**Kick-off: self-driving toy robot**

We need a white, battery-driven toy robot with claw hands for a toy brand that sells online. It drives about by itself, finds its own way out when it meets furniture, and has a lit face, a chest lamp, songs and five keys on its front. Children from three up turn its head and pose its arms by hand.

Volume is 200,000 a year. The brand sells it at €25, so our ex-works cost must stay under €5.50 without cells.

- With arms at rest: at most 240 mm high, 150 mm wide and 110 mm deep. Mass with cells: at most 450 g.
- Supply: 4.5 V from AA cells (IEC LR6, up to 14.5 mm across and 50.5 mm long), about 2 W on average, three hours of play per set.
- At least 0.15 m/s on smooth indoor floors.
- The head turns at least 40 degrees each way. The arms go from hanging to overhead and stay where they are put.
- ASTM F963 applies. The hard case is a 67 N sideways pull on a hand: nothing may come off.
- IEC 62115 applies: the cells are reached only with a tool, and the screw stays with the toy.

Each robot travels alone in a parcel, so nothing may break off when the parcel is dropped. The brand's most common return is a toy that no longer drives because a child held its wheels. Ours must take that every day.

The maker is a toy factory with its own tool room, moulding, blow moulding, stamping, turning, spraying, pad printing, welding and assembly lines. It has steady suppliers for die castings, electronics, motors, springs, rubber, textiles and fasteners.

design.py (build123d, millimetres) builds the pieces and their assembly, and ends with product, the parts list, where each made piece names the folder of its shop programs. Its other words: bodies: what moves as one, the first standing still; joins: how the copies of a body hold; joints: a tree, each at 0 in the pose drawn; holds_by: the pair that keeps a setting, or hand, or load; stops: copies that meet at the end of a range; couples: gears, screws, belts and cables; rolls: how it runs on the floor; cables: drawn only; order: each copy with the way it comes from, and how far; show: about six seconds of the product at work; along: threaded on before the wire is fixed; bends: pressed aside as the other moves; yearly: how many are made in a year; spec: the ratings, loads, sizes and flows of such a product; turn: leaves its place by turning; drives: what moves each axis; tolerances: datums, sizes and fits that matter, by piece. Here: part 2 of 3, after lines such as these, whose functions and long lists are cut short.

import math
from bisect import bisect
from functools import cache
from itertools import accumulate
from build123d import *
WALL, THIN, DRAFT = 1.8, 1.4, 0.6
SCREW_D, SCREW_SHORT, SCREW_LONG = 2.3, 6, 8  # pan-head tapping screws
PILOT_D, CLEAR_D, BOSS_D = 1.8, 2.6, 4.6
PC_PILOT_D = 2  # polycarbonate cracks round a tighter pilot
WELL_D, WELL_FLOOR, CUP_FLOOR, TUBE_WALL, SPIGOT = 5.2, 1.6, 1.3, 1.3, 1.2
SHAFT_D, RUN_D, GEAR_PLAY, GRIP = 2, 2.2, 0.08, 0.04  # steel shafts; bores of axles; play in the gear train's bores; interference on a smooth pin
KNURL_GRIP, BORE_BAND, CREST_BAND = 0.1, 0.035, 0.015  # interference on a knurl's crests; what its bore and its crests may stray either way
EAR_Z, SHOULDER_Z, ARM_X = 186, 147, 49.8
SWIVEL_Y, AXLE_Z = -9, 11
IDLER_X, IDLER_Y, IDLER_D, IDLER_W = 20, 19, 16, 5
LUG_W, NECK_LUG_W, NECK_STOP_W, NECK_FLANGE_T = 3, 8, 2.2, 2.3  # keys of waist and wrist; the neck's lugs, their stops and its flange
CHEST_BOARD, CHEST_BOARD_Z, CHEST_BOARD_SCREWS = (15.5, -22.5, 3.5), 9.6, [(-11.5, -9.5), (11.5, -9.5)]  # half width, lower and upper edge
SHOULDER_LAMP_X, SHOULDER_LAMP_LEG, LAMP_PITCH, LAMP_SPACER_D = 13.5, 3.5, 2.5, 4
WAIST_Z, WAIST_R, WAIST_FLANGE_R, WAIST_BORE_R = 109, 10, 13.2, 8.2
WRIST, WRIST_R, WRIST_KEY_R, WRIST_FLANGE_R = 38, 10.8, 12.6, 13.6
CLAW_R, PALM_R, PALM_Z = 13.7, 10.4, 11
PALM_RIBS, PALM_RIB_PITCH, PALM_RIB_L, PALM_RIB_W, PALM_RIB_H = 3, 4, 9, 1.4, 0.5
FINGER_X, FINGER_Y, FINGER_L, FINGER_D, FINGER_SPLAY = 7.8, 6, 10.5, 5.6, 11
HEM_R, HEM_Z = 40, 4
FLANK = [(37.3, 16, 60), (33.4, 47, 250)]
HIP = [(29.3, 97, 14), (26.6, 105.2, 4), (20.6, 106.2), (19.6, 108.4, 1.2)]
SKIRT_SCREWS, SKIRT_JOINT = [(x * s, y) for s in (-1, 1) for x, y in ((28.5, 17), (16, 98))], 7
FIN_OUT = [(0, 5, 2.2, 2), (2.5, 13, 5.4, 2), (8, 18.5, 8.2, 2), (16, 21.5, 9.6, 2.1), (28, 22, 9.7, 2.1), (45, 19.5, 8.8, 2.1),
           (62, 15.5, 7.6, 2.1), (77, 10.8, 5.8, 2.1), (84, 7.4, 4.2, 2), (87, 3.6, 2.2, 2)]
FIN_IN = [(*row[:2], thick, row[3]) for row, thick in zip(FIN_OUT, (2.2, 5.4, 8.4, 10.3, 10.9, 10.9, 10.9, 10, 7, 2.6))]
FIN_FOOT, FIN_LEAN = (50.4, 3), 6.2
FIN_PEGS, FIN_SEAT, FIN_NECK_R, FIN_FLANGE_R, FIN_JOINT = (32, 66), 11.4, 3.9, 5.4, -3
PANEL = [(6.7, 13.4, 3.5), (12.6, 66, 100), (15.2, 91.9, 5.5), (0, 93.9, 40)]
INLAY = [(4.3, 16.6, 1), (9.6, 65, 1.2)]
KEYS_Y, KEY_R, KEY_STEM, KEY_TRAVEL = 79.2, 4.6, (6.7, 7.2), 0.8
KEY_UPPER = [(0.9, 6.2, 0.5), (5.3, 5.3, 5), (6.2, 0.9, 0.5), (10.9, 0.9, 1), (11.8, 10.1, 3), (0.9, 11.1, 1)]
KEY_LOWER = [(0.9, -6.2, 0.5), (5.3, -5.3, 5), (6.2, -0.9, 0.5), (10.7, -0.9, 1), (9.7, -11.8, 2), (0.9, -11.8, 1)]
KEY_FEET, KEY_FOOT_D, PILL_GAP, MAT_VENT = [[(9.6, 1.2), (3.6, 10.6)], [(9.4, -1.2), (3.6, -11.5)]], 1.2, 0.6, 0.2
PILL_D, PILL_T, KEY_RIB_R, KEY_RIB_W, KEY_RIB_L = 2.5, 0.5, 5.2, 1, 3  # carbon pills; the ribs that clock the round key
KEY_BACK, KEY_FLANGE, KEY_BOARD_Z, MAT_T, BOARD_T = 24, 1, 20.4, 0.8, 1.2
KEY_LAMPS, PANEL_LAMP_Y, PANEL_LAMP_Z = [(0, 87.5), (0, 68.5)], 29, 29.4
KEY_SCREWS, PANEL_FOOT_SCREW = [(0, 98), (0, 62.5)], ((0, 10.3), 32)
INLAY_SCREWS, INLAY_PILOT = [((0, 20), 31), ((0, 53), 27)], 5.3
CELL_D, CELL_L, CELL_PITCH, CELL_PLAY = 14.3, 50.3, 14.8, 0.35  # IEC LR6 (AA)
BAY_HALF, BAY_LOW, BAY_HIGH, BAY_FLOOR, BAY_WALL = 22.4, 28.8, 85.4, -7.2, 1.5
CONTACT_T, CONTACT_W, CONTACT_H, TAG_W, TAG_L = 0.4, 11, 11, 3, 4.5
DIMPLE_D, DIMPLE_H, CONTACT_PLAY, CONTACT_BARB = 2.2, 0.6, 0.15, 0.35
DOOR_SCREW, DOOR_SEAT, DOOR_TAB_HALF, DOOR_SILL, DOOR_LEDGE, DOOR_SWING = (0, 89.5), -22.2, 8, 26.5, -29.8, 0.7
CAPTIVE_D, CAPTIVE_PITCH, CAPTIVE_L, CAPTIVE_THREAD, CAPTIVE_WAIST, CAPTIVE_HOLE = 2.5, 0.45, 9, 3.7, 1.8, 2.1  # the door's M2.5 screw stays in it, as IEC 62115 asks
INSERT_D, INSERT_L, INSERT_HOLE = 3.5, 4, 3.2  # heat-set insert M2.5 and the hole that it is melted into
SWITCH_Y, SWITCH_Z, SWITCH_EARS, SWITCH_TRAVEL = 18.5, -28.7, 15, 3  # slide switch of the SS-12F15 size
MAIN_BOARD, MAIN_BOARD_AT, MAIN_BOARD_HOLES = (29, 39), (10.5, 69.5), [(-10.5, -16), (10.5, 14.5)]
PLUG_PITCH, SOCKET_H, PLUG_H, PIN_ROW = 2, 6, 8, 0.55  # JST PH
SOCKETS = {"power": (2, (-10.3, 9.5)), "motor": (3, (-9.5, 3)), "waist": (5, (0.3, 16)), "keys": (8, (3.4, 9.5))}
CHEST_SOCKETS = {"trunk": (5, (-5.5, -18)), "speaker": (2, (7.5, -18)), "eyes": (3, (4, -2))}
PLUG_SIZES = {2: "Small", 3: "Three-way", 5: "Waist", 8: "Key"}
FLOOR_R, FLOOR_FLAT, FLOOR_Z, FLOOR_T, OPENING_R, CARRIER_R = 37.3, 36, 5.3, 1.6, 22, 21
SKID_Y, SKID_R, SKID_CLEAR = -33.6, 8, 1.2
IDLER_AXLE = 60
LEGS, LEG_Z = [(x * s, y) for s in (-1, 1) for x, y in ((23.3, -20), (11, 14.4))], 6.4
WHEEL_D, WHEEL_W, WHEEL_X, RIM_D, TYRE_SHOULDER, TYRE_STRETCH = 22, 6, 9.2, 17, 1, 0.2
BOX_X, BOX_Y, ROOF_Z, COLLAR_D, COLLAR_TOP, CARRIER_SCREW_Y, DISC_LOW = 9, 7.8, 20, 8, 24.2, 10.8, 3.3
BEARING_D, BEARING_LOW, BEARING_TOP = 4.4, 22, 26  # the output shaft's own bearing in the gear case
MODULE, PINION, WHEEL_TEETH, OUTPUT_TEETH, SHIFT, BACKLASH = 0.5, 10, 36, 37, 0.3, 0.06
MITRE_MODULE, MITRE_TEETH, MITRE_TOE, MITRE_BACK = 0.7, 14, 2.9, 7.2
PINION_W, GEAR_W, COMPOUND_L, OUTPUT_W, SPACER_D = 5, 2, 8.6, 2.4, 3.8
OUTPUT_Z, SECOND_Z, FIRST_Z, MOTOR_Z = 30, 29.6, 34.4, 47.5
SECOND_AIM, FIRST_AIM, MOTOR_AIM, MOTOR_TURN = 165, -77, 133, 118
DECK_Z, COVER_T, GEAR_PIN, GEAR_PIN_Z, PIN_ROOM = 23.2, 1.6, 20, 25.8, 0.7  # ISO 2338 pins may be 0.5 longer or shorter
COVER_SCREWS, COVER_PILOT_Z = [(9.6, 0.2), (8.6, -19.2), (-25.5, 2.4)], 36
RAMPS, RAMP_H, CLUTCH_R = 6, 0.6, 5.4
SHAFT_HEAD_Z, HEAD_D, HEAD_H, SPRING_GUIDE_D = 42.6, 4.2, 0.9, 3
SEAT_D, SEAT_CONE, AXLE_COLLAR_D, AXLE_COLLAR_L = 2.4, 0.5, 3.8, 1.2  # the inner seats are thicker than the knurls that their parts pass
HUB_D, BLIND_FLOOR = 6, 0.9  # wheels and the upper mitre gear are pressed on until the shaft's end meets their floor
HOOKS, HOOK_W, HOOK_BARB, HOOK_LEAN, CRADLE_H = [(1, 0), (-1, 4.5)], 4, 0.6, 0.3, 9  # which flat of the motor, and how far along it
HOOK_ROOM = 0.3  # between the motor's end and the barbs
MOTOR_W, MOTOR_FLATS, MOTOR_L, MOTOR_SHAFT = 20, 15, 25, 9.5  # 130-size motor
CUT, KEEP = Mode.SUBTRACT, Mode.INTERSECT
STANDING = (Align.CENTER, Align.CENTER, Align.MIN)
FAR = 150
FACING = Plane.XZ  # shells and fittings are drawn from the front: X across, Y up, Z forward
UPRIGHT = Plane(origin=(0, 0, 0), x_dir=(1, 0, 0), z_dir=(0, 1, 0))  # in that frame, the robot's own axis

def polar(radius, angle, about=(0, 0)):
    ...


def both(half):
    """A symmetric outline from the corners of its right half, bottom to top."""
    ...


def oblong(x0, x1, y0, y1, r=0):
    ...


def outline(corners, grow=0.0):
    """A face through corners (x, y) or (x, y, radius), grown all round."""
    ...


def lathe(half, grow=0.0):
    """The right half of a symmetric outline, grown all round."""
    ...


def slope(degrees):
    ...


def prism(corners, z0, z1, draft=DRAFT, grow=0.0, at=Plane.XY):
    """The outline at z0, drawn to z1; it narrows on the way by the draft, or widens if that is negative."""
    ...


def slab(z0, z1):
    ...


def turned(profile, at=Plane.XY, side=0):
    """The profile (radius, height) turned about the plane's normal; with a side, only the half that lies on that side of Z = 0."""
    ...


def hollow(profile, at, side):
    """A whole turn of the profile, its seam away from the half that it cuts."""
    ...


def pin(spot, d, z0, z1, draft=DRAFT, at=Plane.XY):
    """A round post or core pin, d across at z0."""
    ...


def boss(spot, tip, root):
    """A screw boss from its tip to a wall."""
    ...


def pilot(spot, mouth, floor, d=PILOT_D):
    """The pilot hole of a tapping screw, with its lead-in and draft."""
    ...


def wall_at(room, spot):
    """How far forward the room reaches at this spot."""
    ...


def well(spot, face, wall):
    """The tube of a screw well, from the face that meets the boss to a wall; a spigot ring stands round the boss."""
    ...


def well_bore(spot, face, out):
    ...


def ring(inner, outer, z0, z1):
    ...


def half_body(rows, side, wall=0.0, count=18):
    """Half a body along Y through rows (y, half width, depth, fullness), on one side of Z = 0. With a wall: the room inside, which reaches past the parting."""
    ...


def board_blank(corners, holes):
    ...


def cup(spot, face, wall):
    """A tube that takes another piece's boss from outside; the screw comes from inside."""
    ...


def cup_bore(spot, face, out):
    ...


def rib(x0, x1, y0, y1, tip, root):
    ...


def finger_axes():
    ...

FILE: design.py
def make_claw():
    """From the wrist's face: a hollow cup with four fingers and a ribbed palm, and a keyed neck and flange for the forearm."""
    back, r = -WALL - 0.15, FINGER_D / 2
    outside = [(0, back - 1.3), (WRIST_FLANGE_R, back - 1.3), (WRIST_FLANGE_R, back - 0.07), (WRIST_R, back), (WRIST_R, 0.05), (CLAW_R, 0.15),
               (CLAW_R - 0.4, 6.5, 7), (PALM_R, PALM_Z, 1.5), (0, PALM_Z)]
    with BuildPart() as part:
        add(turned(outside))
        add([turned([(0, -4), (r - 0.6, -4), (r, 0, 4), (r - 0.4, FINGER_L, r - 0.6), (0, FINGER_L)], axis) for axis in finger_axes()])
        with GridLocations(1, PALM_RIB_PITCH, 1, PALM_RIBS):
            add(prism(oblong(-PALM_RIB_L / 2, PALM_RIB_L / 2, -PALM_RIB_W / 2, PALM_RIB_W / 2, 0.6), PALM_Z - 0.1, PALM_Z + PALM_RIB_H, 20))
        add(prism(oblong(-LUG_W / 2, LUG_W / 2, -WRIST_KEY_R + 0.2, WRIST_KEY_R - 0.2), back - 0.5, 0.5, 0))
        add(turned([(0, back - 2), (WRIST_R - 1.1, back - 2), (WRIST_R - 1.3, PALM_Z - WALL, 1.5), (0, PALM_Z - WALL)]), mode=CUT)
    return part.part


# ---------------------------------------------------------------- skirt

FIN_UP, FIN_NORMAL = polar(1, 90 + FIN_LEAN), polar(1, FIN_LEAN)
BAY_MID = BAY_FLOOR - CELL_D / 2 - CELL_PLAY  # the cells' axes
DOOR = both([(DOOR_TAB_HALF, DOOR_SILL), (DOOR_TAB_HALF, BAY_LOW), (BAY_HALF, BAY_LOW), (BAY_HALF, BAY_HIGH - DOOR_SWING), (4.6, BAY_HIGH - DOOR_SWING),
             (4.6, DOOR_SCREW[1] + 4.2, 3)])
DOOR_HEAD = DOOR_SEAT + CAPTIVE_THREAD - CAPTIVE_L  # the seat of the door screw's head
MAIN_SCREWS = [(MAIN_BOARD_AT[0] + x, MAIN_BOARD_AT[1] + y) for x, y in MAIN_BOARD_HOLES]
SWITCH_SCREWS = [(x, SWITCH_Y) for x in (-SWITCH_EARS / 2, SWITCH_EARS / 2)]


def flank(side, grow=0.0):
    """The skirt's cone, so much outside or inside its skin."""
    return hollow(lathe([(HEM_R + 0.9, 0), *FLANK, (HIP[0][0] - 0.5, 103)], grow), UPRIGHT, side)


def skirt_room(side, wall=WALL):
    """The inside of the skirt, from the lip that carries the floor plate to the bore of the waist."""
    slack = WALL - wall
    lip, bore = FLOOR_R - 1.5 + slack, WAIST_BORE_R + slack
    flanks = [(r - wall, y, fillet_r) for r, y, fillet_r in FLANK]
    hip = [(HIP[0][0] - wall, 96.7, 12), (25.2 + slack, 103.5 + slack, 2.4), (19.2 + slack / 2, 104.5 + slack), (18.2 + slack / 2, 106.7 + slack),
           (bore, WAIST_Z - wall + 0.2)]
    return hollow([(0, 0), (lip, 0), (lip, FLOOR_Z - 0.05 - slack / 2), (HEM_R - 0.25 - wall, FLOOR_Z - slack / 2), *flanks, *hip, (bore, 120), (0, 120)], UPRIGHT, side)


def fin_eye(way, along):
    """The axis of one of a fin's pegs, from the fin's seam inward."""
    x, y = (FIN_FOOT[k] + along * FIN_UP[k] for k in (0, 1))
    return Plane((way * x, y, 0), x_dir=(0, 0, 1), z_dir=(-way * FIN_NORMAL[0], -FIN_NORMAL[1], 0))


def skirt_shell(side):
    """What the two skirt shells share: the waist's keyed flange, the fins' eyes and the floor plate's groove."""
    flange = WAIST_Z + WALL + 0.2
    waist = [(WAIST_R, WAIST_Z + 0.05), (WAIST_R, flange), (WAIST_FLANGE_R, flange + 0.1), (WAIST_FLANGE_R, flange + 1.5), (0, flange + 1.7)]
    eyes, over = [fin_eye(way, along) for way in (-1, 1) for along in FIN_PEGS], FLOOR_Z + FLOOR_T + 0.2
    inner = FIN_SEAT + WALL
    with BuildPart() as shell:
        add(turned([(0, HEM_Z - 1.2), (HEM_R + 0.1, HEM_Z, 0.8), *FLANK, *HIP, *waist], UPRIGHT, side))
        add([turned([(0, FIN_SEAT - 0.1), (FIN_FLANGE_R + 1.9, FIN_SEAT + 0.15), (FIN_FLANGE_R + 1.9, FIN_SEAT + 4), (0, FIN_SEAT + 4)], eye, side) for eye in eyes])
        add(prism(oblong(-WAIST_FLANGE_R + 0.7, WAIST_FLANGE_R - 0.7, WAIST_Z - 0.5, flange + 0.5), 0, side * LUG_W / 2, 0))
        add(skirt_room(side), mode=CUT)
        bore = [(0, 8), (FIN_NECK_R + 0.15, 8), (FIN_NECK_R + 0.15, inner - 0.05), (FIN_FLANGE_R + 0.4, inner), (FIN_FLANGE_R + 0.4, inner + 4), (0, inner + 4)]
        add([hollow(bore, eye, side) for eye in eyes], mode=CUT)
        within, end = skirt_room(side, WALL / 2), IDLER_AXLE / 2 + 0.3
        ribs = [rib(way * end, way * (end + THIN), over, over + 3.6, side * 10, side * 30) for way in (-1, 1)]
        ribs += [rib(way * 13, way * (13 + THIN), over - 0.05, over + 3, side * 32, side * 40) for way in (-1, 1)]
        add([r & within for r in ribs])
        add([rib(way * (FLOOR_FLAT + 0.25), way * HEM_R, FLOOR_Z - 0.3, over, 0, side * 12) & within for way in (-1, 1)])  # the floor plate's flats lie between these
    return shell.part


def make_skirt_front():
    within = skirt_room(1, WALL / 2)
    posts = [(KEY_SCREWS[0], KEY_BOARD_Z + THIN), PANEL_FOOT_SCREW]
    with BuildPart() as part:
        add(skirt_shell(1))
        add([boss(spot, tip, 42) & within for spot, tip in [*((s, SKIRT_JOINT) for s in SKIRT_SCREWS), *posts]])
        add([pilot(spot, SKIRT_JOINT, wall_at(within, spot) - 1.5) for spot in SKIRT_SCREWS], mode=CUT)
        add([pilot(spot, tip, tip + depth) for (spot, tip), depth in zip(posts, (6, 5.2))], mode=CUT)
        add(prism(both(PANEL), 23, 45, grow=0.15), mode=CUT)
    return part.part


def contact_places():
    """Each contact's middle, its width, and the end wall that it stands on: the three cells lie in series."""
    bridge = CELL_PITCH + CONTACT_W
    return [(CELL_PITCH, CONTACT_W, BAY_LOW), (-CELL_PITCH, CONTACT_W, BAY_HIGH), (CELL_PITCH / 2, bridge, BAY_HIGH), (-CELL_PITCH / 2, bridge, BAY_LOW)]


def make_skirt_rear():
    within, back = skirt_room(-1, WALL / 2) + slab(0, FAR), BAY_FLOOR + BAY_WALL
    half, ear = BAY_HALF + BAY_WALL, DOOR[5][0] + BAY_WALL
    with BuildPart() as part:
        add(skirt_shell(-1))
        add([well(spot, SKIRT_JOINT, -42) & within for spot in SKIRT_SCREWS])
        add(prism(oblong(-half, half, BAY_LOW - BAY_WALL, BAY_HIGH + BAY_WALL, BAY_WALL), back, -42, -DRAFT) & within)
        add(prism(oblong(-ear, ear, BAY_HIGH, DOOR[5][1] + DOOR_SWING + BAY_WALL, 3), DOOR_SEAT + WELL_FLOOR, -42, -DRAFT) & within)
        add([boss(spot, 0, back - 0.5) for spot in MAIN_SCREWS])
        add([pin((x, y), 2.6, 0, back - 0.5, -DRAFT) for (x, _), (_, y) in zip(MAIN_SCREWS, MAIN_SCREWS[::-1])])
        add([pin(DOOR_SCREW, 2 * INSERT_D, DOOR_SEAT + INSERT_L + 2.4, DOOR_SEAT + 1, -DRAFT), *(boss(spot, SWITCH_Z, -42) & within for spot in SWITCH_SCREWS)])
        add(prism(oblong(-BAY_HALF, BAY_HALF, BAY_LOW, BAY_HIGH), BAY_FLOOR, -42, -DRAFT), mode=CUT)
        add(prism(oblong(-DOOR[5][0], DOOR[5][0], BAY_HIGH - 4, DOOR[5][1] + DOOR_SWING, 3), DOOR_SEAT, -42, -DRAFT, 0.15), mode=CUT)
        add(prism(oblong(-DOOR_TAB_HALF, DOOR_TAB_HALF, DOOR_SILL, BAY_LOW + 2), DOOR_LEDGE, -42, -DRAFT, 0.15), mode=CUT)
        add([prism(oblong(x - 0.8, x + 0.8, BAY_LOW + 8, BAY_HIGH - 8), BAY_FLOOR + 0.5, BAY_FLOOR - 2.5) for x in (-CELL_PITCH / 2, CELL_PITCH / 2)])
        for x, wide, wall in contact_places():
            way, top = (1 if wall == BAY_LOW else -1), BAY_FLOOR - 6
            add([rib(x + s * (wide / 2 - 0.9), x + s * (wide / 2 + 2.4), wall - way, wall + way * (CONTACT_T + CONTACT_PLAY + 0.95), top, BAY_FLOOR + 0.5) for s in (-1, 1)])
            add(prism(oblong(x - wide / 2 - CONTACT_PLAY, x + wide / 2 + CONTACT_PLAY, wall, wall + way * (CONTACT_T + CONTACT_PLAY)), BAY_FLOOR, top - 1, 0), mode=CUT)
            if wide == CONTACT_W:
                add(prism(oblong(x - TAG_W / 2 - 0.2, x + TAG_W / 2 + 0.2, wall, wall + way * 1.2), back + 1, BAY_FLOOR - 1, 0), mode=CUT)
        add([well_bore(spot, SKIRT_JOINT, -44) for spot in SKIRT_SCREWS], mode=CUT)
        add([pilot(spot, 0, back) for spot in MAIN_SCREWS] + [pin(DOOR_SCREW, INSERT_HOLE, DOOR_SEAT - 1, DOOR_SEAT + INSERT_L + 1.2, 0)], mode=CUT)
        add([pilot(spot, SWITCH_Z, SWITCH_Z - 6.15) for spot in SWITCH_SCREWS], mode=CUT)
        reach = 1.5 + SWITCH_TRAVEL / 2 + 0.5
        add(prism(oblong(-reach, reach, SWITCH_Y - 1.9, SWITCH_Y + 1.9, 0.5), -33, -42, 0), mode=CUT)
    return part.part


def make_battery_door():
    """Curved like the skirt; its tab hooks under the sill, a captive screw holds its ear, and two ribs keep the cells down.
    The screw is wound once through a hole that is narrower than its thread; undone, the thread draws back into the ear's nose and stays there."""
    skin, within, tab = flank(-1), flank(-1, -WALL / 2), DOOR_TAB_HALF - 1
    with BuildPart() as part:
        add(prism(DOOR, BAY_FLOOR, -42, -DRAFT, -0.3) & skin)
        add(flank(-1, -WALL), mode=CUT)
        add(pin(DOOR_SCREW, WELL_D + 2 * TUBE_WALL, DOOR_HEAD + CUP_FLOOR, -42, -DRAFT) & within)
        add(pin(DOOR_SCREW, CAPTIVE_D + 0.4 + 2 * TUBE_WALL, DOOR_SEAT, DOOR_HEAD, -DRAFT))
        add(rib(-tab, tab, DOOR_SILL + 0.2, DOOR_SILL + 2, DOOR_LEDGE, -42) & within)
        add(prism(oblong(-tab + 0.2, tab - 0.2, DOOR_SILL - 2.4, DOOR_SILL + 1, 0.5), DOOR_LEDGE - 1.4, -42, 0) & flank(-1, -WALL - 0.15))
        add([rib(-17, 17, y, y + 1.1, BAY_MID - CELL_D / 2 - CELL_PLAY, -42) & within for y in (BAY_LOW + 17, BAY_HIGH - 14)])
        add([pin(DOOR_SCREW, WELL_D, DOOR_HEAD, -42, -DRAFT), pin(DOOR_SCREW, CAPTIVE_HOLE, DOOR_SEAT, -30, 0)], mode=CUT)
        add(pin(DOOR_SCREW, CAPTIVE_D + 0.3, DOOR_HEAD + CUP_FLOOR, DOOR_SEAT + 1, -DRAFT), mode=CUT)
    return part.part


def make_door_screw():
    """A pan-head machine screw with a waisted shank; the face under its head is Z = 0."""
    r, waist, thread = CAPTIVE_D / 2, CAPTIVE_WAIST / 2, CAPTIVE_THREAD - CAPTIVE_L
    with BuildPart() as part:
        revolve(Plane.XZ * outline([(0, -CAPTIVE_L), (r - 0.3, -CAPTIVE_L), (r, 0.3 - CAPTIVE_L), (r, thread), (waist, thread), (waist, 0), (2.3, 0), (2.3, 1.1),
                                    (1.45, 1.9), (0, 1.9)]), Axis.Z)
        with Locations((0, 0, 1.9)):
            Box(2.2, 0.5, 2, mode=CUT)
            Box(0.5, 2.2, 2, mode=CUT)
    return part.part


def make_door_insert():
    with BuildPart() as part:
        revolve(Plane.XZ * outline(ring(CAPTIVE_D / 2, INSERT_D / 2, -INSERT_L, 0)), Axis.Z)
    return part.part


def contact_edge(half):
    """Up one side of a contact, past the barb that bites into its slot."""
    return [(half, 0, 0.5), (half, 1.5), (half + CONTACT_BARB, 3.6), (half, 3.8), (half, CONTACT_H, 2)]


BRIDGE_SHAPE = both(contact_edge((CELL_PITCH + CONTACT_W) / 2))
END_SHAPE = both([(TAG_W / 2, -TAG_L, 0.8), (TAG_W / 2, 0, 0.2), *contact_edge(CONTACT_W / 2)])
TAG_HOLE, TAG_HOLE_D = (0, 1.6 - TAG_L), 0.9
END_DIMPLES, BRIDGE_DIMPLES = [(0, BAY_FLOOR - BAY_MID)], [(way * CELL_PITCH / 2, BAY_FLOOR - BAY_MID) for way in (-1, 1)]


def contact(corners, dimples):
    """A dimple meets a cell's plus, clear of the slot's lips, or centres the spring on its minus."""
    cone = [(0, 0), (DIMPLE_D / 2 + DIMPLE_H, 0), (DIMPLE_D / 2, DIMPLE_H), (0, DIMPLE_H)]
    with BuildPart() as part:
        extrude(outline(corners), CONTACT_T, dir=(0, 0, 1))
        add([Pos(*spot, CONTACT_T) * turned(cone) for spot in dimples])
        add([Pos(*spot) * turned(cone) for spot in dimples], mode=CUT)
    return part.part


def make_bridge_contact():
    return contact(BRIDGE_SHAPE, BRIDGE_DIMPLES)


def make_end_contact():
    with BuildPart() as part:
        add(contact(END_SHAPE, END_DIMPLES))
        with Locations(TAG_HOLE):
            Hole(TAG_HOLE_D / 2)
    return part.part


# wire, outside, active coils, free length, fitted length
CONTACT_SPRING = (0.45, 4.6, 4, 8.5, BAY_HIGH - BAY_LOW - 2 * CONTACT_T - DIMPLE_H - CELL_L)
CLUTCH_SPRING = (0.4, 4, 6, 15.5, SHAFT_HEAD_Z - OUTPUT_Z - OUTPUT_W)  # 5 N; the shaft's thick end centres it


def coil(spring):
    wire, outside, *_, fitted = spring
    with BuildPart() as part:
        with BuildSketch():
            Circle(outside / 2)
            Circle(outside / 2 - wire, mode=CUT)
        extrude(amount=fitted)
    return part.part


def make_contact_spring():
    return coil(CONTACT_SPRING)


def make_clutch_spring():
    return coil(CLUTCH_SPRING)


def make_cell():
    with BuildPart() as part:
        Cylinder(CELL_D / 2, CELL_L - 1.2, align=STANDING)
        chamfer(part.edges().filter_by(GeomType.CIRCLE), 0.4)
        Cylinder(2.55, CELL_L, align=STANDING)
    return part.part


def make_switch():
    """Z = 0 is the face of its ears; the handle points along +Z."""
    with BuildPart() as part:
        with BuildSketch(Plane.XY.offset(-0.4)):
            RectangleRounded(SWITCH_EARS + 4.6, 5.7, 1)
            with GridLocations(SWITCH_EARS, 1, 2, 1):
                Circle(CLEAR_D / 2, mode=CUT)
        extrude(amount=0.4)
        with Locations((0, 0, -2.5)):
            Box(10.4, 5.7, 5)
        with Locations((0, 0, -6.2)), GridLocations(3, 1, 3, 1):
            Box(0.5, 1.4, 2.6)
        with Locations((0, 0, -1.7)):
            Box(5 + SWITCH_TRAVEL + 0.1, 4.1, 2.1, mode=CUT)
        Box(3.2 + SWITCH_TRAVEL, 3.1, 2, mode=CUT)
    return part.part


def make_switch_slider():
    with BuildPart() as part:
        with Locations((0, 0, -1.7)):
            Box(5, 4, 2)
        with Locations((0, 0, -1)):
            Box(3, 3, 11, align=STANDING)
    return part.part


# ---------------------------------------------------------------- keypad

MAT_TOP = KEY_BOARD_Z + MAT_T
PANEL_BAR = INLAY[1][1] - 0.6  # where the deep key frame meets the thin foot of the panel


def key_shape(corners, way):
    return [(way * p[0], KEYS_Y + p[1], p[2]) for p in corners]


KEY_SHAPES = [key_shape(corners, way) for corners in (KEY_UPPER, KEY_LOWER) for way in (-1, 1)]
KEY_SPOTS = [*((way * KEY_STEM[0], KEYS_Y + up * KEY_STEM[1]) for up in (1, -1) for way in (-1, 1)), (0, KEYS_Y)]
KEY_STOPS = [*([(way * x, KEYS_Y + y) for x, y in feet] for feet in KEY_FEET for way in (-1, 1)), [(-KEY_R, KEYS_Y), (KEY_R, KEYS_Y)]]
KEY_RIBS = oblong(-KEY_RIB_R, KEY_RIB_R, KEYS_Y - KEY_RIB_W / 2, KEYS_Y + KEY_RIB_W / 2)
KEY_FIELD = key_shape(both([KEY_LOWER[4], KEY_UPPER[4], (0, KEY_UPPER[5][1] + 0.1, 20)]), 1)


def make_panel():
    foot, foot_z = PANEL_FOOT_SCREW
    low, lamp, web = PANEL[0][1], (0, PANEL_LAMP_Y), flank(1, -1.6)
    with BuildPart() as part:
        add(prism(both(PANEL), MAT_TOP, 45, grow=0.03) & flank(1, 0.5))
        add(prism(oblong(-20, 20, 0, PANEL_BAR), 20, 45) & flank(1, -2.3), mode=CUT)
        add(prism(both(INLAY), 28, 45, -DRAFT, 0.1) - flank(1, -1), mode=CUT)
        add(prism(KEY_FIELD, KEY_BACK, 20, -DRAFT, 1), mode=CUT)
        add([prism(shape, KEY_BACK - 1, 45, grow=0.2) for shape in KEY_SHAPES] + [pin(KEY_SPOTS[4], 2 * KEY_R + 0.4, KEY_BACK - 1, 45)], mode=CUT)
        add(prism(KEY_RIBS, KEY_BACK - 1, KEY_BACK + KEY_RIB_L + 0.2, grow=0.15), mode=CUT)
        add(prism(oblong(-3.4, 3.4, KEY_FIELD[2][1] + 1.9, KEY_SCREWS[0][1] + 3.2, 1), KEY_BOARD_Z, KEY_BOARD_Z + THIN, 0))
        add([prism(oblong(-2.9, 2.9, foot[1] - 2.9, low + 1.8, 0.6), foot_z - THIN, foot_z, 0), rib(-3, 3, low + 0.3, low + 1.9, foot_z - 0.5, 45) & web])
        add([boss(KEY_SCREWS[1], KEY_BOARD_Z, 45) & web, pin(lamp, 5.4, PANEL_LAMP_Z + 1, 45, -DRAFT) & web, *(cup(spot, face, 45) & web for spot, face in INLAY_SCREWS)])
        add([cup_bore(spot, face, 45) for spot, face in INLAY_SCREWS], mode=CUT)
        add([pilot(KEY_SCREWS[1], KEY_BOARD_Z, KEY_BOARD_Z + 9, PC_PILOT_D), pin(lamp, 3.15, 25, 45, 0)], mode=CUT)  # a 3 mm LED is glued in
        add([pin(KEY_SCREWS[0], CLEAR_D, 18, 24, 0), pin(foot, CLEAR_D, 28, 34, 0)], mode=CUT)
    return part.part


def make_inlay():
    with BuildPart() as part:
        add(prism(both(INLAY), 28, 45, 0) & flank(1, 0.6))
        add(flank(1, -0.92), mode=CUT)
        add([boss(spot, face, 45) & flank(1, -0.2) for spot, face in INLAY_SCREWS])
        add([pilot(spot, face, face + INLAY_PILOT) for spot, face in INLAY_SCREWS], mode=CUT)
    return part.part


def key_cap(body, k):
    """A hollow key with a flange behind the panel, a stem that stands on its dome, and two feet that end its stroke on the board.
    body(z0, z1, grow) is its outline drawn along Z."""
    back = KEY_BACK - KEY_FLANGE
    with BuildPart() as part:
        add(body(back + 0.5, 45, 0) & flank(1, 1))
        add(body(back, KEY_BACK, 0.65))
        add(body(back - 1, 45, -1.1) & flank(1, -0.3), mode=CUT)
        add(pin(KEY_SPOTS[k], 2.2, back, 45, -DRAFT) & flank(1, 0.4))
        add([pin(spot, KEY_FOOT_D, back + 0.5, KEY_BOARD_Z + KEY_TRAVEL) for spot in KEY_STOPS[k]])
    return part.part


def corner_key(k):
    return key_cap(lambda z0, z1, grow: prism(KEY_SHAPES[k], z0, z1, grow=grow), k)


def make_light_key():
    return corner_key(0)


def make_dance_key():
    return corner_key(1)


def make_story_key():
    return corner_key(2)


def make_sound_key():
    return corner_key(3)


def make_music_key():
    """Two ribs run in keyways behind the panel's face, and keep its feet over their holes in the mat."""
    with BuildPart() as part:
        add(key_cap(lambda z0, z1, grow: pin(KEY_SPOTS[4], 2 * (KEY_R + grow), z0, z1), 4))
        add(prism(KEY_RIBS, KEY_BACK - 0.5, KEY_BACK + KEY_RIB_L) - pin(KEY_SPOTS[4], 2 * KEY_R - 1, KEY_BACK - 1, 45, 0))
    return part.part


PLUNGER_TOP = KEY_BACK - KEY_FLANGE - KEY_BOARD_Z + 0.1  # drawn a tenth into the key, which it holds up


def make_contact_mat():
    """From the board's face: five domes, each moulded onto a carbon pill that hangs above its pads."""
    edge = both([(3.8, KEY_SCREWS[1][1] - 3.6, 2), (3.8, PANEL_BAR, 0.5), (12.4, PANEL_BAR, 2), (14.4, 91, 5), (4, 93), (4, KEY_FIELD[2][1] + 1.6)])
    with BuildPart() as part:
        extrude(outline(edge), MAT_T, dir=(0, 0, 1))
        add([Pos(*spot) * turned([(0, 0.2), (3.5, 0.2), (3.5, MAT_T), (1.9, 2.1), (1.7, PLUNGER_TOP), (0, PLUNGER_TOP)]) for spot in KEY_SPOTS])
        add([Pos(*spot) * turned([(0, -1), (2.9, -1), (2.9, 0.55), (1.7, 1.45), (1.3, 1.45), (PILL_D / 2, PILL_GAP + PILL_T), (0, PILL_GAP + PILL_T)])
             for spot in KEY_SPOTS], mode=CUT)
        with BuildSketch():  # a groove lets each dome's air out
            for spot, feet in zip(KEY_SPOTS, KEY_STOPS):
                SlotCenterPoint((Vector(spot) + Vector(feet[0])) / 2, spot, 1)
        extrude(amount=MAT_VENT, mode=CUT)
        with Locations(*KEY_LAMPS):
            Box(2.6, 4.2, 4, mode=CUT)
        with Locations(KEY_SCREWS[1]):
            Hole(BOSS_D / 2 + 0.1)
        with Locations(*sum(KEY_STOPS, [])):
            Hole(KEY_FOOT_D / 2 + 0.35)
    return part.part


def make_carbon_pill():
    with BuildPart() as part:
        Cylinder(PILL_D / 2, PILL_T, align=STANDING)
    return part.part


KEY_BOARD_SHAPE = [(13, 54, 1), *both([(13, 93, 2), (3.8, 93, 1), (3.8, 101.4, 2)]), (-13, 60, 1), (-7.5, 54, 1)]  # one corner gives way to the motor's cradle
MAIN_BOARD_SHAPE = oblong(-MAIN_BOARD[0] / 2, MAIN_BOARD[0] / 2, -MAIN_BOARD[1] / 2, MAIN_BOARD[1] / 2, 1.5)


def make_key_board():
    return board_blank(KEY_BOARD_SHAPE, KEY_SCREWS)


def make_main_board():
    return board_blank(MAIN_BOARD_SHAPE, MAIN_BOARD_HOLES)


def pin_row(ways, middle):
    return [(middle[0] + PLUG_PITCH * (k - (ways - 1) / 2), middle[1]) for k in range(ways)]


def make_socket(ways):
    """An upright header, from the middle of its pins; the slot in its wall keys the plug."""
    long = PLUG_PITCH * (ways - 1)
    with BuildPart() as part:
        with Locations((0, -PIN_ROW, 0)):
            Box(long + 3.9, 4.5, SOCKET_H, align=STANDING)
        with Locations((0, -PIN_ROW, 1.5)):
            Box(long + 2.8, 3.4, SOCKET_H, align=STANDING, mode=CUT)
        with Locations((0, 1.5, 2.5)):
            Box(long - 0.8, 1, SOCKET_H, align=STANDING, mode=CUT)
    return part.part


def make_plug(ways):
    long = PLUG_PITCH * (ways - 1)
    with BuildPart() as part:
        with Locations((0, -PIN_ROW, 1.5)):
            Box(long + 2.82, 3.42, SOCKET_H - 1.5, align=STANDING)
        with Locations((0, -PIN_ROW, SOCKET_H)):
            Box(long + 3.8, 4.5, PLUG_H - SOCKET_H, align=STANDING)
        with Locations((0, 1.3, 2.7)):
            Box(long - 1, 0.8, SOCKET_H - 2.7, align=STANDING)
    return part.part


# ---------------------------------------------------------------- fins, from the foot of their seam

FIN_SCREWS = [(0, along) for along in FIN_PEGS]


def fin_room(side, wall=WALL):
    return half_body(FIN_OUT if side > 0 else FIN_IN, side, wall, 22)


def make_fin_outer():
    room, within = fin_room(1), fin_room(1, WALL / 2) + slab(0, -FAR)
    with BuildPart() as part:
        add(half_body(FIN_OUT, 1, count=22))
        add(room, mode=CUT)
        add([boss(spot, FIN_JOINT, 12) & within for spot in FIN_SCREWS])
        add([pilot(spot, FIN_JOINT, wall_at(room, spot) - 0.2) for spot in FIN_SCREWS], mode=CUT)
    return part.part


def make_fin_inner():
    """Its two flanged pegs are hollow, and are the wells of the fin's screws."""
    neck, flange = -FIN_SEAT + 0.1, -FIN_SEAT - WALL - 0.1
    peg = [(0, -6), (FIN_FLANGE_R + 0.3, -6), (FIN_FLANGE_R + 0.2, neck + 0.05), (FIN_NECK_R, neck), (FIN_NECK_R, flange), (FIN_FLANGE_R, flange - 0.05),
           (FIN_FLANGE_R, flange - 1.3), (0, flange - 1.3)]
    with BuildPart() as part:
        add(half_body(FIN_IN, -1, count=22))
        add([Pos(*spot) * turned(peg) for spot in FIN_SCREWS])
        add(fin_room(-1), mode=CUT)
        add([well(spot, FIN_JOINT, -10) for spot in FIN_SCREWS])
        add([well_bore(spot, FIN_JOINT, -16) for spot in FIN_SCREWS], mode=CUT)
    return part.part


# ---------------------------------------------------------------- drive: floor plate, gear case and carrier

SWIVEL = (0, SWIVEL_Y)
SECOND = polar(MODULE * (PINION + OUTPUT_TEETH) / 2, SECOND_AIM, SWIVEL)
FIRST = polar(MODULE * (PINION + WHEEL_TEETH) / 2, FIRST_AIM, SECOND)
MOTOR = polar(MODULE * (PINION + WHEEL_TEETH) / 2, MOTOR_AIM, FIRST)
LOBE_R = MODULE * (OUTPUT_TEETH + 2) / 2 + 0.2
COVER_Z, DECK_TOP, FLOOR_TOP = MOTOR_Z - COVER_T, DECK_Z + WALL, FLOOR_Z + FLOOR_T
BARB_Z = MOTOR_Z + MOTOR_L + HOOK_ROOM
MOTOR_FRAME = Plane((*MOTOR, 0), x_dir=(*polar(1, MOTOR_TURN), 0))
ALONG_X = Plane.YZ
HOOPS = [way * IDLER_X + s * (IDLER_W / 2 + 1.3) for way in (-1, 1) for s in (-1, 1)]


def make_floor_plate():
    axle, reach = IDLER_D / 2, IDLER_W / 2 + 0.3
    skid = [(0, -1.6), (SKID_R, -1.2, 0.8), (SKID_R, 1.2, 0.8), (0, 1.6)]
    with BuildPart() as part:
        with BuildSketch(Plane.XY.offset(FLOOR_Z)):
            Circle(FLOOR_R)
            with Locations(SWIVEL):
                Circle(OPENING_R, mode=CUT)
            with Locations((0, IDLER_Y)), GridLocations(2 * IDLER_X, 1, 2, 1):
                Rectangle(2 * reach, IDLER_D + 0.8, mode=CUT)
            Rectangle(2 * FLOOR_FLAT, FAR, mode=KEEP)
            with Locations(*LEGS):
                Circle(CLEAR_D / 2, mode=CUT)
        extrude(amount=FLOOR_T)
        add([prism(oblong(x - 1, x + 1, IDLER_Y - 3, IDLER_Y + 3), FLOOR_TOP - 0.5, axle + 2.6) for x in HOOPS])
        with BuildSketch(ALONG_X) as bearing:
            with Locations((IDLER_Y, axle - 0.1 - 2)):
                SlotCenterToCenter(4, RUN_D, rotation=90)
        for x in HOOPS:
            extrude(Pos(x - 1.1, 0, 0.0) * bearing.sketch, 2.2, dir=(1, 0, 0), mode=CUT)
        add(turned(skid, Plane((0, SKID_Y, SKID_R + SKID_CLEAR), x_dir=(0, 0, 1), z_dir=(0, 1, 0))) & slab(0, FLOOR_Z + 0.5))
        add([pin(spot, BOSS_D + 0.3, LEG_Z, FLOOR_TOP + 1, 0) for spot in LEGS], mode=CUT)
    return part.part


def make_idler():
    r, w = IDLER_D / 2, IDLER_W / 2
    half = [(RUN_D / 2, w), (2.3, w), (2.4, 0.7), (r - 1.6, 0.7), (r - 1.5, w), (r - 0.1, w, 0.8), (r, 0)]
    with BuildPart() as part:
        revolve(Plane.XZ * outline(half + [(p[0], -p[1], *p[2:]) for p in half[-2::-1]]), Axis.Z)
    return part.part


def make_steel_pin(length):
    with BuildPart() as part:
        Cylinder(SHAFT_D / 2, length, align=STANDING)
        chamfer(part.edges().filter_by(GeomType.CIRCLE), 0.2)
    return part.part


DECK = [(-26.5, -23.2, 3.2), (26.5, -23.2, 3.2), (26.5, -16, 3), (13, 17.6, 3), (-13, 17.6, 3), (-29, 4.5, 3)]

def make_gear_case():
    """A deck on four legs, with a tub of three lobes for the gears, a socket for the carrier's collar and, inside that, the output shaft's bearing."""
    lobes, seats = (SWIVEL, SECOND, FIRST), ((SECOND, SECOND_Z, 2.6), (FIRST, FIRST_Z, 2.05))
    with BuildPart() as part:
        extrude(Pos(0, 0, DECK_Z) * outline(DECK), WALL, dir=(0, 0, 1))
        add([pin(spot, 2 * (LOBE_R + THIN), DECK_Z, COVER_Z) for spot in lobes])
        add([boss(spot, COVER_Z, DECK_TOP - 0.5) for spot in COVER_SCREWS] + [boss(spot, LEG_Z, DECK_Z + 0.5) for spot in LEGS])
        add([pin(spot, 2 * LOBE_R - 0.2, DECK_TOP, COVER_Z + 1, -DRAFT) for spot in lobes], mode=CUT)
        add([pin(SWIVEL, COLLAR_D + 3.4, DECK_Z + 0.5, ROOF_Z + 0.05), pin(SWIVEL, COLLAR_D + 3.4, DECK_Z + 0.5, BEARING_TOP)])
        add([pin(spot, 2 * r, top - 0.15, DECK_TOP - 0.5, -DRAFT) for spot, top, r in seats])
        add([Pos(*spot) * blind_bore(SHAFT_D - GRIP, top - 0.15, GEAR_PIN_Z) for spot, top, r in seats], mode=CUT)
        add(pin(SWIVEL, COLLAR_D + 0.25, ROOF_Z - 1, COLLAR_TOP + 0.15), mode=CUT)
        add(pin(SWIVEL, BEARING_D, COLLAR_TOP + 0.5, BEARING_LOW))
        add(Pos(*SWIVEL) * bore(SHAFT_D + GEAR_PLAY, BEARING_LOW, BEARING_TOP), mode=CUT)
        add([pilot(spot, COVER_Z, COVER_PILOT_Z) for spot in COVER_SCREWS] + [pilot(spot, LEG_Z, DECK_Z) for spot in LEGS], mode=CUT)
        add([pin(spot, CLEAR_D - 0.2, DECK_Z, COVER_PILOT_Z - THIN) for spot in COVER_SCREWS], mode=CUT)  # the tall bosses are cored from below
    return part.part


def motor_shape(grow=0.0):
    """The section of a 130 motor: a circle with two flats."""
    r, flat = MOTOR_W / 2 + grow, MOTOR_FLATS / 2 + grow
    x = math.sqrt(r * r - flat * flat)
    return Wire([Edge.make_three_point_arc((x, -flat), (r, 0), (x, flat)), Edge.make_line((x, flat), (-x, flat)),
                 Edge.make_three_point_arc((-x, flat), (-r, 0), (-x, -flat)), Edge.make_line((-x, -flat), (x, -flat))])


def motor_prism(z0, z1, grow, draft):
    return MOTOR_FRAME * Solid.make_loft([Pos(0, 0, z0) * motor_shape(grow), Pos(0, 0, z1) * motor_shape(grow - (z1 - z0) * slope(draft))], ruled=True)


def hook_width():
    return prism(oblong(-HOOK_W / 2, HOOK_W / 2, -14, 14), MOTOR_Z - 1, BARB_Z + 3)


def make_gear_cover():
    """It takes the upper ends of the gear pins and the output shaft; the motor stands in its cradle, held down by two hooks."""
    flat, top = MOTOR_FLATS / 2, BARB_Z
    hook = [(flat + HOOK_LEAN, MOTOR_Z - 0.5), (flat + 2.1, MOTOR_Z - 0.5), (flat + 1.6, top + 2.4), (flat + 0.7, top + 2.4), (flat - HOOK_BARB, top + 0.5),
            (flat - HOOK_BARB, top), (flat + 0.05, top)]
    seats = [(spot, low + COMPOUND_L + 0.15) for spot, low in ((SECOND, SECOND_Z), (FIRST, FIRST_Z))]
    with BuildPart() as part:
        with BuildSketch(Plane.XY.offset(COVER_Z)):
            with Locations(SWIVEL, SECOND, FIRST):
                Circle(LOBE_R + THIN - 0.2)
            with Locations(*COVER_SCREWS):
                Circle(3.2)
            add(Face(Wire.make_polygon([polar(2.6, 50, COVER_SCREWS[2]), polar(2.6, 230, COVER_SCREWS[2]), polar(5, 230, MOTOR), polar(5, 50, MOTOR)])))
            add(Face(MOTOR_FRAME * motor_shape(2.6)))
            with Locations(*COVER_SCREWS):
                Circle(CLEAR_D / 2, mode=CUT)
        extrude(amount=COVER_T)
        add(motor_prism(MOTOR_Z - 0.5, MOTOR_Z + CRADLE_H, THIN + 0.15, DRAFT))
        add(motor_prism(MOTOR_Z, MOTOR_Z + CRADLE_H + 1, 0.1, -DRAFT), mode=CUT)
        for way, along in HOOKS:
            frame = MOTOR_FRAME * Pos(along, 0, 0)
            blade = Solid.extrude(Plane.YZ.offset(-HOOK_W) * outline([(way * y, z) for y, z in hook]), (2 * HOOK_W, 0, 0))
            add(prism(oblong(-HOOK_W / 2 - 1.5, HOOK_W / 2 + 1.5, way * 3, way * 12), MOTOR_Z, MOTOR_Z + CRADLE_H + 1, -DRAFT, at=frame), mode=CUT)
            add(frame * (blade & hook_width()))
            add(prism(oblong(-HOOK_W / 2 - 0.1, HOOK_W / 2 + 0.1, way * (flat - 1.8), way * (flat + HOOK_LEAN)), COVER_Z - 1, MOTOR_Z + 0.2, 0, at=frame), mode=CUT)
        add([pin(spot, SPACER_D, low, COVER_Z + 0.5, -DRAFT) for spot, low in seats])
        add([Pos(*spot) * blind_bore(SHAFT_D + 0.05, low, GEAR_PIN_Z + GEAR_PIN + PIN_ROOM) for spot, low in seats], mode=CUT)
        add(pin(SWIVEL, HEAD_D + 2.8, SHAFT_HEAD_Z - 0.4, COVER_Z + 0.5, -DRAFT))
        add(Pos(*SWIVEL) * blind_bore(HEAD_D + 0.12, SHAFT_HEAD_Z - 0.4, COVER_Z), mode=CUT)  # the output shaft's head runs in this cup
        add(pin(MOTOR, 6.6, COVER_Z - 1, MOTOR_Z + 1, 0), mode=CUT)  # the motor's boss and pinion pass
    return part.part


def make_motor():
    """Its front face on Z = 0, the shaft along +Z."""
    with BuildPart() as part:
        extrude(Face(motor_shape()), MOTOR_L, dir=(0, 0, -1))
        with Locations((0, 0, -MOTOR_L - 2)):
            Cylinder(5, 2, align=STANDING)
        Cylinder(3, 1.6, align=STANDING)
        with Locations((0, 0, -MOTOR_L - 1.2)), GridLocations(14, 1, 2, 1):
            Box(0.4, 2, 2.4)  # solder tags
        with Locations((0, 0, -MOTOR_L)):
            Cylinder(SHAFT_D / 2 + 0.02, MOTOR_L + 2, align=STANDING, mode=CUT)
    return part.part


def make_motor_rotor():
    with BuildPart() as part:
        with Locations((0, 0, -MOTOR_L + 0.05)):
            Cylinder(SHAFT_D / 2, MOTOR_L + MOTOR_SHAFT - 0.05, align=STANDING)
    return part.part


def involute(teeth, module, shift, reach, rise=1.0):
    """Points (radius, angle from the tooth's middle) up one flank, at 20 degrees, to so many modules above the pitch circle."""
    pitch, alpha = module * teeth / 2, math.radians(20)
    base, root, tip = pitch * math.cos(alpha), pitch - module * (1.25 - shift), pitch + module * (reach + shift)
    middle = (math.pi / 2 + 2 * shift * math.tan(alpha) - rise * BACKLASH / module) / teeth + math.tan(alpha) - alpha
    start = max(base, root)
    radii = [start + (tip - start) * f for f in (0, 0.2, 0.55, 1)]
    points = [(r, math.degrees(middle - math.tan(math.acos(min(base / r, 1))) + math.acos(min(base / r, 1)))) for r in radii]
    return ([(root, points[0][1])] if root < base - 0.05 else []), points


def spur(teeth, z):
    """The face of a spur gear with a tooth on +X; pinions are shifted out and wheels in."""
    under, curve = involute(teeth, MODULE, SHIFT if teeth == PINION else -SHIFT, 0.88 if teeth == PINION else 1)
    edges, low, step = [], (under + curve)[0], 360 / teeth
    for k in range(teeth):
        up, down = ([polar(r, k * step + way * a) for r, a in under + curve] for way in (-1, 1))
        edges += [Edge.make_spline([Vector(p) for p in side[len(under):]]) for side in (up, down)]
        edges += [Edge.make_line(*side[:2]) for side in (up, down) if under]
        edges += [Edge.make_line(up[-1], down[-1]), Edge.make_line(down[0], polar(low[0], (k + 1) * step - low[1]))]
    return Pos(0, 0, z) * Face(Wire(edges))


def bore(d, z0, z1, lead=0.2):
    """A shaft's hole, with a lead-in at both ends."""
    return turned([(0, z0), (d / 2 + lead, z0), (d / 2, z0 + 0.3), (d / 2, z1 - 0.3), (d / 2 + lead, z1), (0, z1)])


def blind_bore(d, mouth, floor):
    return turned([(0, mouth), (d / 2 + 0.2, mouth), (d / 2, mouth + math.copysign(0.3, floor - mouth)), (d / 2, floor), (0, floor)])


def make_motor_pinion():
    with BuildPart() as part:
        extrude(spur(PINION, 0), PINION_W, dir=(0, 0, 1))
        add(bore(SHAFT_D - KNURL_GRIP, 0, PINION_W), mode=CUT)
    return part.part


def make_compound_gear():
    with BuildPart() as part:
        extrude(spur(PINION, 0), PINION_W, dir=(0, 0, 1))
        extrude(spur(WHEEL_TEETH, PINION_W), GEAR_W, dir=(0, 0, 1))
        add(pin((0, 0), 3.9, COMPOUND_L, PINION_W + 1, -DRAFT))
        add(bore(SHAFT_D + GEAR_PLAY, 0, COMPOUND_L), mode=CUT)
    return part.part


def ramps(z, inner, outer, grow=0.0):
    """The clutch's ridges, with flanks at 45 degrees."""
    section = outline([(-RAMP_H - 0.6 - grow, z - 0.3), (RAMP_H + 0.6 + grow, z - 0.3), (0.3, z + RAMP_H + grow), (-0.3, z + RAMP_H + grow)])
    return [Rot(0, 0, 360 * k / RAMPS) * Solid.extrude(ALONG_X.offset(inner) * section, (outer - inner, 0, 0)) for k in range(RAMPS)]


def make_output_gear():
    with BuildPart() as part:
        extrude(spur(OUTPUT_TEETH, 0), OUTPUT_W, dir=(0, 0, 1))
        add(ramps(0, 2.7, CLUTCH_R - 0.1, 0.03), mode=CUT)
        add(bore(SPRING_GUIDE_D + GEAR_PLAY, 0, OUTPUT_W, 0.1), mode=CUT)
    return part.part


CLUTCH_T, CLUTCH_HUB = 2, OUTPUT_Z - BEARING_TOP - 0.15


def make_clutch_plate():
    """Z = 0 is the face that carries the output gear, and stops on the shaft's shoulder."""
    with BuildPart() as part:
        add([pin((0, 0), 2 * CLUTCH_R, 0, -CLUTCH_T, 0), pin((0, 0), HUB_D, -1, -CLUTCH_HUB)])
        add(ramps(0, 2.9, CLUTCH_R - 0.3))
        add(bore(SEAT_D - KNURL_GRIP, -CLUTCH_HUB, 0, 0.05), mode=CUT)
    return part.part


@cache
def mitre_teeth():
    """Its cone's apex is the origin; a tooth gap lies on +X."""
    pitch, cone = MITRE_MODULE * MITRE_TEETH / 2, math.radians(45)
    under, curve = involute(MITRE_TEETH / math.cos(cone), MITRE_MODULE, 0, 1.4, 1.6)
    back_cone = pitch / math.cos(cone)

    def point(r, angle, way):
        radius, height = r * math.cos(cone), pitch - (r - back_cone) * math.sin(cone)
        return Vector(*polar(radius, way * (180 / MITRE_TEETH - angle / math.cos(cone))), height)

    rays = [point(r, a, -1) for r, a in (under + curve)[::-1]] + [point(r, a, 1) for r, a in under + curve]
    gap = Solid.make_loft([Wire.make_polygon([ray * (z / ray.Z) for ray in rays]) for z in (MITRE_TOE - 0.5, MITRE_BACK + 0.5)], ruled=True)
    tip = MITRE_MODULE * math.cos(cone)
    with BuildPart() as part:
        revolve(Plane.XZ * outline([(0, MITRE_TOE), (MITRE_TOE * (pitch + tip) / (pitch - tip), MITRE_TOE), (pitch + tip, pitch - tip),
                                    (pitch + tip, MITRE_BACK), (0, MITRE_BACK)]), Axis.Z)
        add([Rot(0, 0, 360 * k / MITRE_TEETH) * gap for k in range(MITRE_TEETH)], mode=CUT)
    return part.part


def make_mitre_gear():
    with BuildPart() as part:
        add(mitre_teeth())
        add(blind_bore(SHAFT_D - KNURL_GRIP, MITRE_BACK, MITRE_TOE + BLIND_FLOOR), mode=CUT)
    return part.part


def make_axle_gear():
    """Its toe stops on the axle's collar."""
    with BuildPart() as part:
        add(mitre_teeth())
        add(bore(SEAT_D - KNURL_GRIP, MITRE_TOE, MITRE_BACK, 0.1), mode=CUT)
    return part.part


def shaft_seat(start, shoulder):
    """A shaft's profile from its point, up a cone at start, and along its thicker seat."""
    return [*SHAFT_POINT, (SHAFT_D / 2, start), (SEAT_D / 2, start + SEAT_CONE), (SEAT_D / 2, shoulder)]


SHAFT_TIP, AXLE_HALF = AXLE_Z + MITRE_TOE + BLIND_FLOOR, WHEEL_X + WHEEL_W - BLIND_FLOOR
OUTPUT_L, OUTPUT_STEP, AXLE_L, AXLE_STEP = SHAFT_HEAD_Z - SHAFT_TIP, OUTPUT_Z - SHAFT_TIP, 2 * AXLE_HALF, AXLE_HALF - MITRE_TOE
SHAFT_POINT = [(0, 0), (SHAFT_D / 2 - 0.2, 0), (SHAFT_D / 2, 0.4)]
OUTPUT_SHANK = [*shaft_seat(OUTPUT_STEP - CLUTCH_HUB + 0.1, OUTPUT_STEP), (SPRING_GUIDE_D / 2, OUTPUT_STEP)]
OUTPUT_PROFILE = [*OUTPUT_SHANK, (SPRING_GUIDE_D / 2, OUTPUT_L), (HEAD_D / 2, OUTPUT_L), (HEAD_D / 2, OUTPUT_L + HEAD_H - 0.3), (HEAD_D / 2 - 0.3, OUTPUT_L + HEAD_H),
                  (0, OUTPUT_L + HEAD_H)]
AXLE_PROFILE = [*shaft_seat(AXLE_HALF - MITRE_BACK, AXLE_STEP), (AXLE_COLLAR_D / 2, AXLE_STEP), (AXLE_COLLAR_D / 2, AXLE_STEP + AXLE_COLLAR_L),
                (SEAT_D / 2, AXLE_STEP + AXLE_COLLAR_L), (SHAFT_D / 2, AXLE_STEP + AXLE_COLLAR_L + SEAT_CONE), *((r, AXLE_L - z) for r, z in reversed(SHAFT_POINT))]


def make_output_shaft():
    with BuildPart() as part:
        revolve(Plane.XZ * outline(OUTPUT_PROFILE), Axis.Z)
    return part.part


def make_drive_axle():
    with BuildPart() as part:
        revolve(Plane.XZ * outline(AXLE_PROFILE), Axis.Z)
    return part.part


CARRIER_SCREWS, CARRIER_JOINT = [(0, y) for y in (-CARRIER_SCREW_Y, CARRIER_SCREW_Y)], AXLE_Z - 0.8
BOX_INSIDE = oblong(-MITRE_BACK - 0.2, MITRE_BACK + 0.2, -BOX_Y + THIN, BOX_Y - THIN, 0.5)


def axle_way():
    return pin((0, AXLE_Z), RUN_D, -BOX_X - 1, BOX_X + 1, 0, at=ALONG_X)


def make_carrier_top():
    ceiling = AXLE_Z + MITRE_BACK + 0.15
    with BuildPart() as part:
        add(prism(oblong(-BOX_X, BOX_X, -BOX_Y, BOX_Y, 1.5), AXLE_Z, ROOF_Z))
        add(pin((0, 0), COLLAR_D, ROOF_Z - 1, COLLAR_TOP))
        add([pin(spot, BOSS_D + 0.2, CARRIER_JOINT, ceiling) for spot in CARRIER_SCREWS])
        add(prism(oblong(-0.8, 0.8, -CARRIER_SCREW_Y, CARRIER_SCREW_Y), AXLE_Z, ceiling - 0.5))
        add(prism(BOX_INSIDE, AXLE_Z - 1, ceiling), mode=CUT)
        add([pin((0, 0), RUN_D, ceiling - 1, COLLAR_TOP, 0), pin((0, 0), BEARING_D + 0.5, BEARING_LOW - 0.4, COLLAR_TOP + 1, -DRAFT)], mode=CUT)
        add([axle_way(), *(pilot(spot, CARRIER_JOINT, ceiling + 1) for spot in CARRIER_SCREWS)], mode=CUT)
    return part.part


def make_carrier_disc():
    top, chord = DISC_LOW + WELL_FLOOR, 9.9
    with BuildPart() as part:
        revolve(Plane.XZ * outline([(0, DISC_LOW), (CARRIER_R, DISC_LOW), (CARRIER_R - 0.05, FLOOR_TOP), (CARRIER_R - 1.3, FLOOR_TOP), (CARRIER_R - THIN, top),
                                    (0, top)]), Axis.Z)
        add(prism(oblong(-BOX_X - 0.2, BOX_X + 0.2, -BOX_Y, BOX_Y, 1.5), top - 0.5, AXLE_Z))
        add([pin(spot, WELL_D + 2 * TUBE_WALL, top - 0.5, AXLE_Z) for spot in CARRIER_SCREWS])
        add(prism(BOX_INSIDE, top, AXLE_Z + 1, -DRAFT, -0.05), mode=CUT)
        add([prism(oblong(way * (BOX_X + 0.03), way * (WHEEL_X + WHEEL_W + 0.6), -chord, chord), DISC_LOW - 0.5, AXLE_Z + 1, -DRAFT) for way in (-1, 1)], mode=CUT)
        for spot in CARRIER_SCREWS:
            add([pin(spot, WELL_D - 0.2, CARRIER_JOINT - WELL_FLOOR, 0, -DRAFT), pin(spot, CLEAR_D, 5, 12, 0), pin(spot, BOSS_D + 0.4, CARRIER_JOINT, 12, 0)], mode=CUT)
        add(axle_way(), mode=CUT)
    return part.part


def make_drive_wheel():
    """From its inner face: hub, web and a rim with a shoulder for the tyre."""
    r, web, hub = RIM_D / 2 + TYRE_STRETCH, WHEEL_W / 2, HUB_D / 2
    with BuildPart() as part:
        revolve(Plane.XZ * outline([(0, 0), (hub - 0.1, 0), (hub, web - 0.7), (r - 1.4, web - 0.7), (r - 1.3, 0.1), (r + 0.9, 0.1), (r + 0.9, TYRE_SHOULDER),
                                    (r + 0.05, TYRE_SHOULDER), (r, WHEEL_W - 0.5),
                                    (r - 0.3, WHEEL_W - 0.1), (r - 1.3, WHEEL_W - 0.1), (r - 1.4, web + 0.7), (hub, web + 0.7), (hub - 0.1, WHEEL_W), (0, WHEEL_W)]), Axis.Z)
        add(blind_bore(SHAFT_D - KNURL_GRIP, 0, WHEEL_W - BLIND_FLOOR), mode=CUT)
    return part.part


def make_tyre():
    wide = WHEEL_W - TYRE_SHOULDER
    with BuildPart() as part:
        revolve(Plane.XZ * outline([(RIM_D / 2, 0), (WHEEL_D / 2, 0, 1), (WHEEL_D / 2, wide, 1), (RIM_D / 2, wide)]), Axis.Z)
    return part.part


@cache
def make_screw(length):
    """A pan-head tapping screw; the face under its head is Z = 0."""
    r = SCREW_D / 2
    with BuildPart() as part:
        revolve(Plane.XZ * outline([(0, -length), (0.25, -length), (r, 1.84 - length), (r, 0), (2.2, 0), (2.2, 1.1), (1.45, 1.9), (0, 1.9)]), Axis.Z)
        with Locations((0, 0, 1.9)):
            Box(2.2, 0.5, 2, mode=CUT)
            Box(0.5, 2.2, 2, mode=CUT)
    return part.part


# ---------------------------------------------------------------- places

SKIRT = Location(FACING)
CHEST, HEAD = Pos(0, 0, SHOULDER_Z) * SKIRT, Pos(0, 0, EAR_Z) * SKIRT
FLIP = Rot(180, 0, 0)
SIDES = (1, -1)  # the robot's left, at +x, and its right


def at(frame, spot, z, flipped=False):
    return frame * Pos(*spot, z) * (FLIP if flipped else Location())


def arm_frame(way):
    return Pos(way * ARM_X, 0, SHOULDER_Z) * Location(ALONG_X)


def on_arm(way, spot, z, inward=False):
    """A place on either arm; Z points outward, or inward."""
    return arm_frame(way) * Pos(*spot, way * z) * (FLIP if (way < 0) != inward else Location())


def fin_frame(way):
    return Rot(0, 0, 90 - 90 * way) * Pos(FIN_FOOT[0], 0, FIN_FOOT[1]) * Rot(0, -FIN_LEAN, 0) * Location(ALONG_X)


def on_axle(x, way):
    return Pos(x, SWIVEL_Y, AXLE_Z) * Rot(0, 90 * way, 0)


def meshing(turn, teeth, aim):
    """How a pinion is turned to mesh with a wheel from which it lies in the direction aim."""
    return aim + 180 + 180 / PINION - (turn - aim) * teeth / PINION


SECOND_TURN = meshing(0, OUTPUT_TEETH, SECOND_AIM)
FIRST_TURN = meshing(SECOND_TURN, WHEEL_TEETH, FIRST_AIM)
MOTOR_PLACE = Location(MOTOR_FRAME) * Pos(0, 0, MOTOR_Z) * FLIP
SWITCH_PLACE = SKIRT * Pos(0, SWITCH_Y, SWITCH_Z) * Rot(0, 180, 0)
CELL_Y, CELL_LOW, CELL_HIGH = -BAY_MID, BAY_LOW + CONTACT_T, BAY_HIGH - CONTACT_T
CELLS = [(CELL_PITCH, -1), (0, 1), (-CELL_PITCH, -1)]  # where each lies, and the way that its plus points
CONTACTS = [Pos(x, -BAY_FLOOR, wall) * Rot(0, 180 * (wall == BAY_HIGH), 0) for x, _, wall in contact_places()]
MAIN_FACE = at(SKIRT, MAIN_BOARD_AT, BOARD_T)
CHEST_BOARD_PLACE = CHEST * Pos(0, 0, CHEST_BOARD_Z) * Rot(0, 180, 0)
ALL_SOCKETS = {name: (ways, at(face, spot, 0)) for face, sockets in ((MAIN_FACE, SOCKETS), (CHEST_BOARD_PLACE * Pos(0, 0, BOARD_T), CHEST_SOCKETS))
               for name, (ways, spot) in sockets.items()}
SOCKET_PLACES = {ways: [place for n, place in ALL_SOCKETS.values() if n == ways] for ways in PLUG_SIZES}
SHOULDER_LAMPS = [CHEST * Location(Plane((way * (SHOULDER_LAMP_X + SHOULDER_LAMP_LEG), 0, 0), x_dir=(0, way, 0), z_dir=(way, 0, 0))) for way in SIDES]
WORLD = Location()
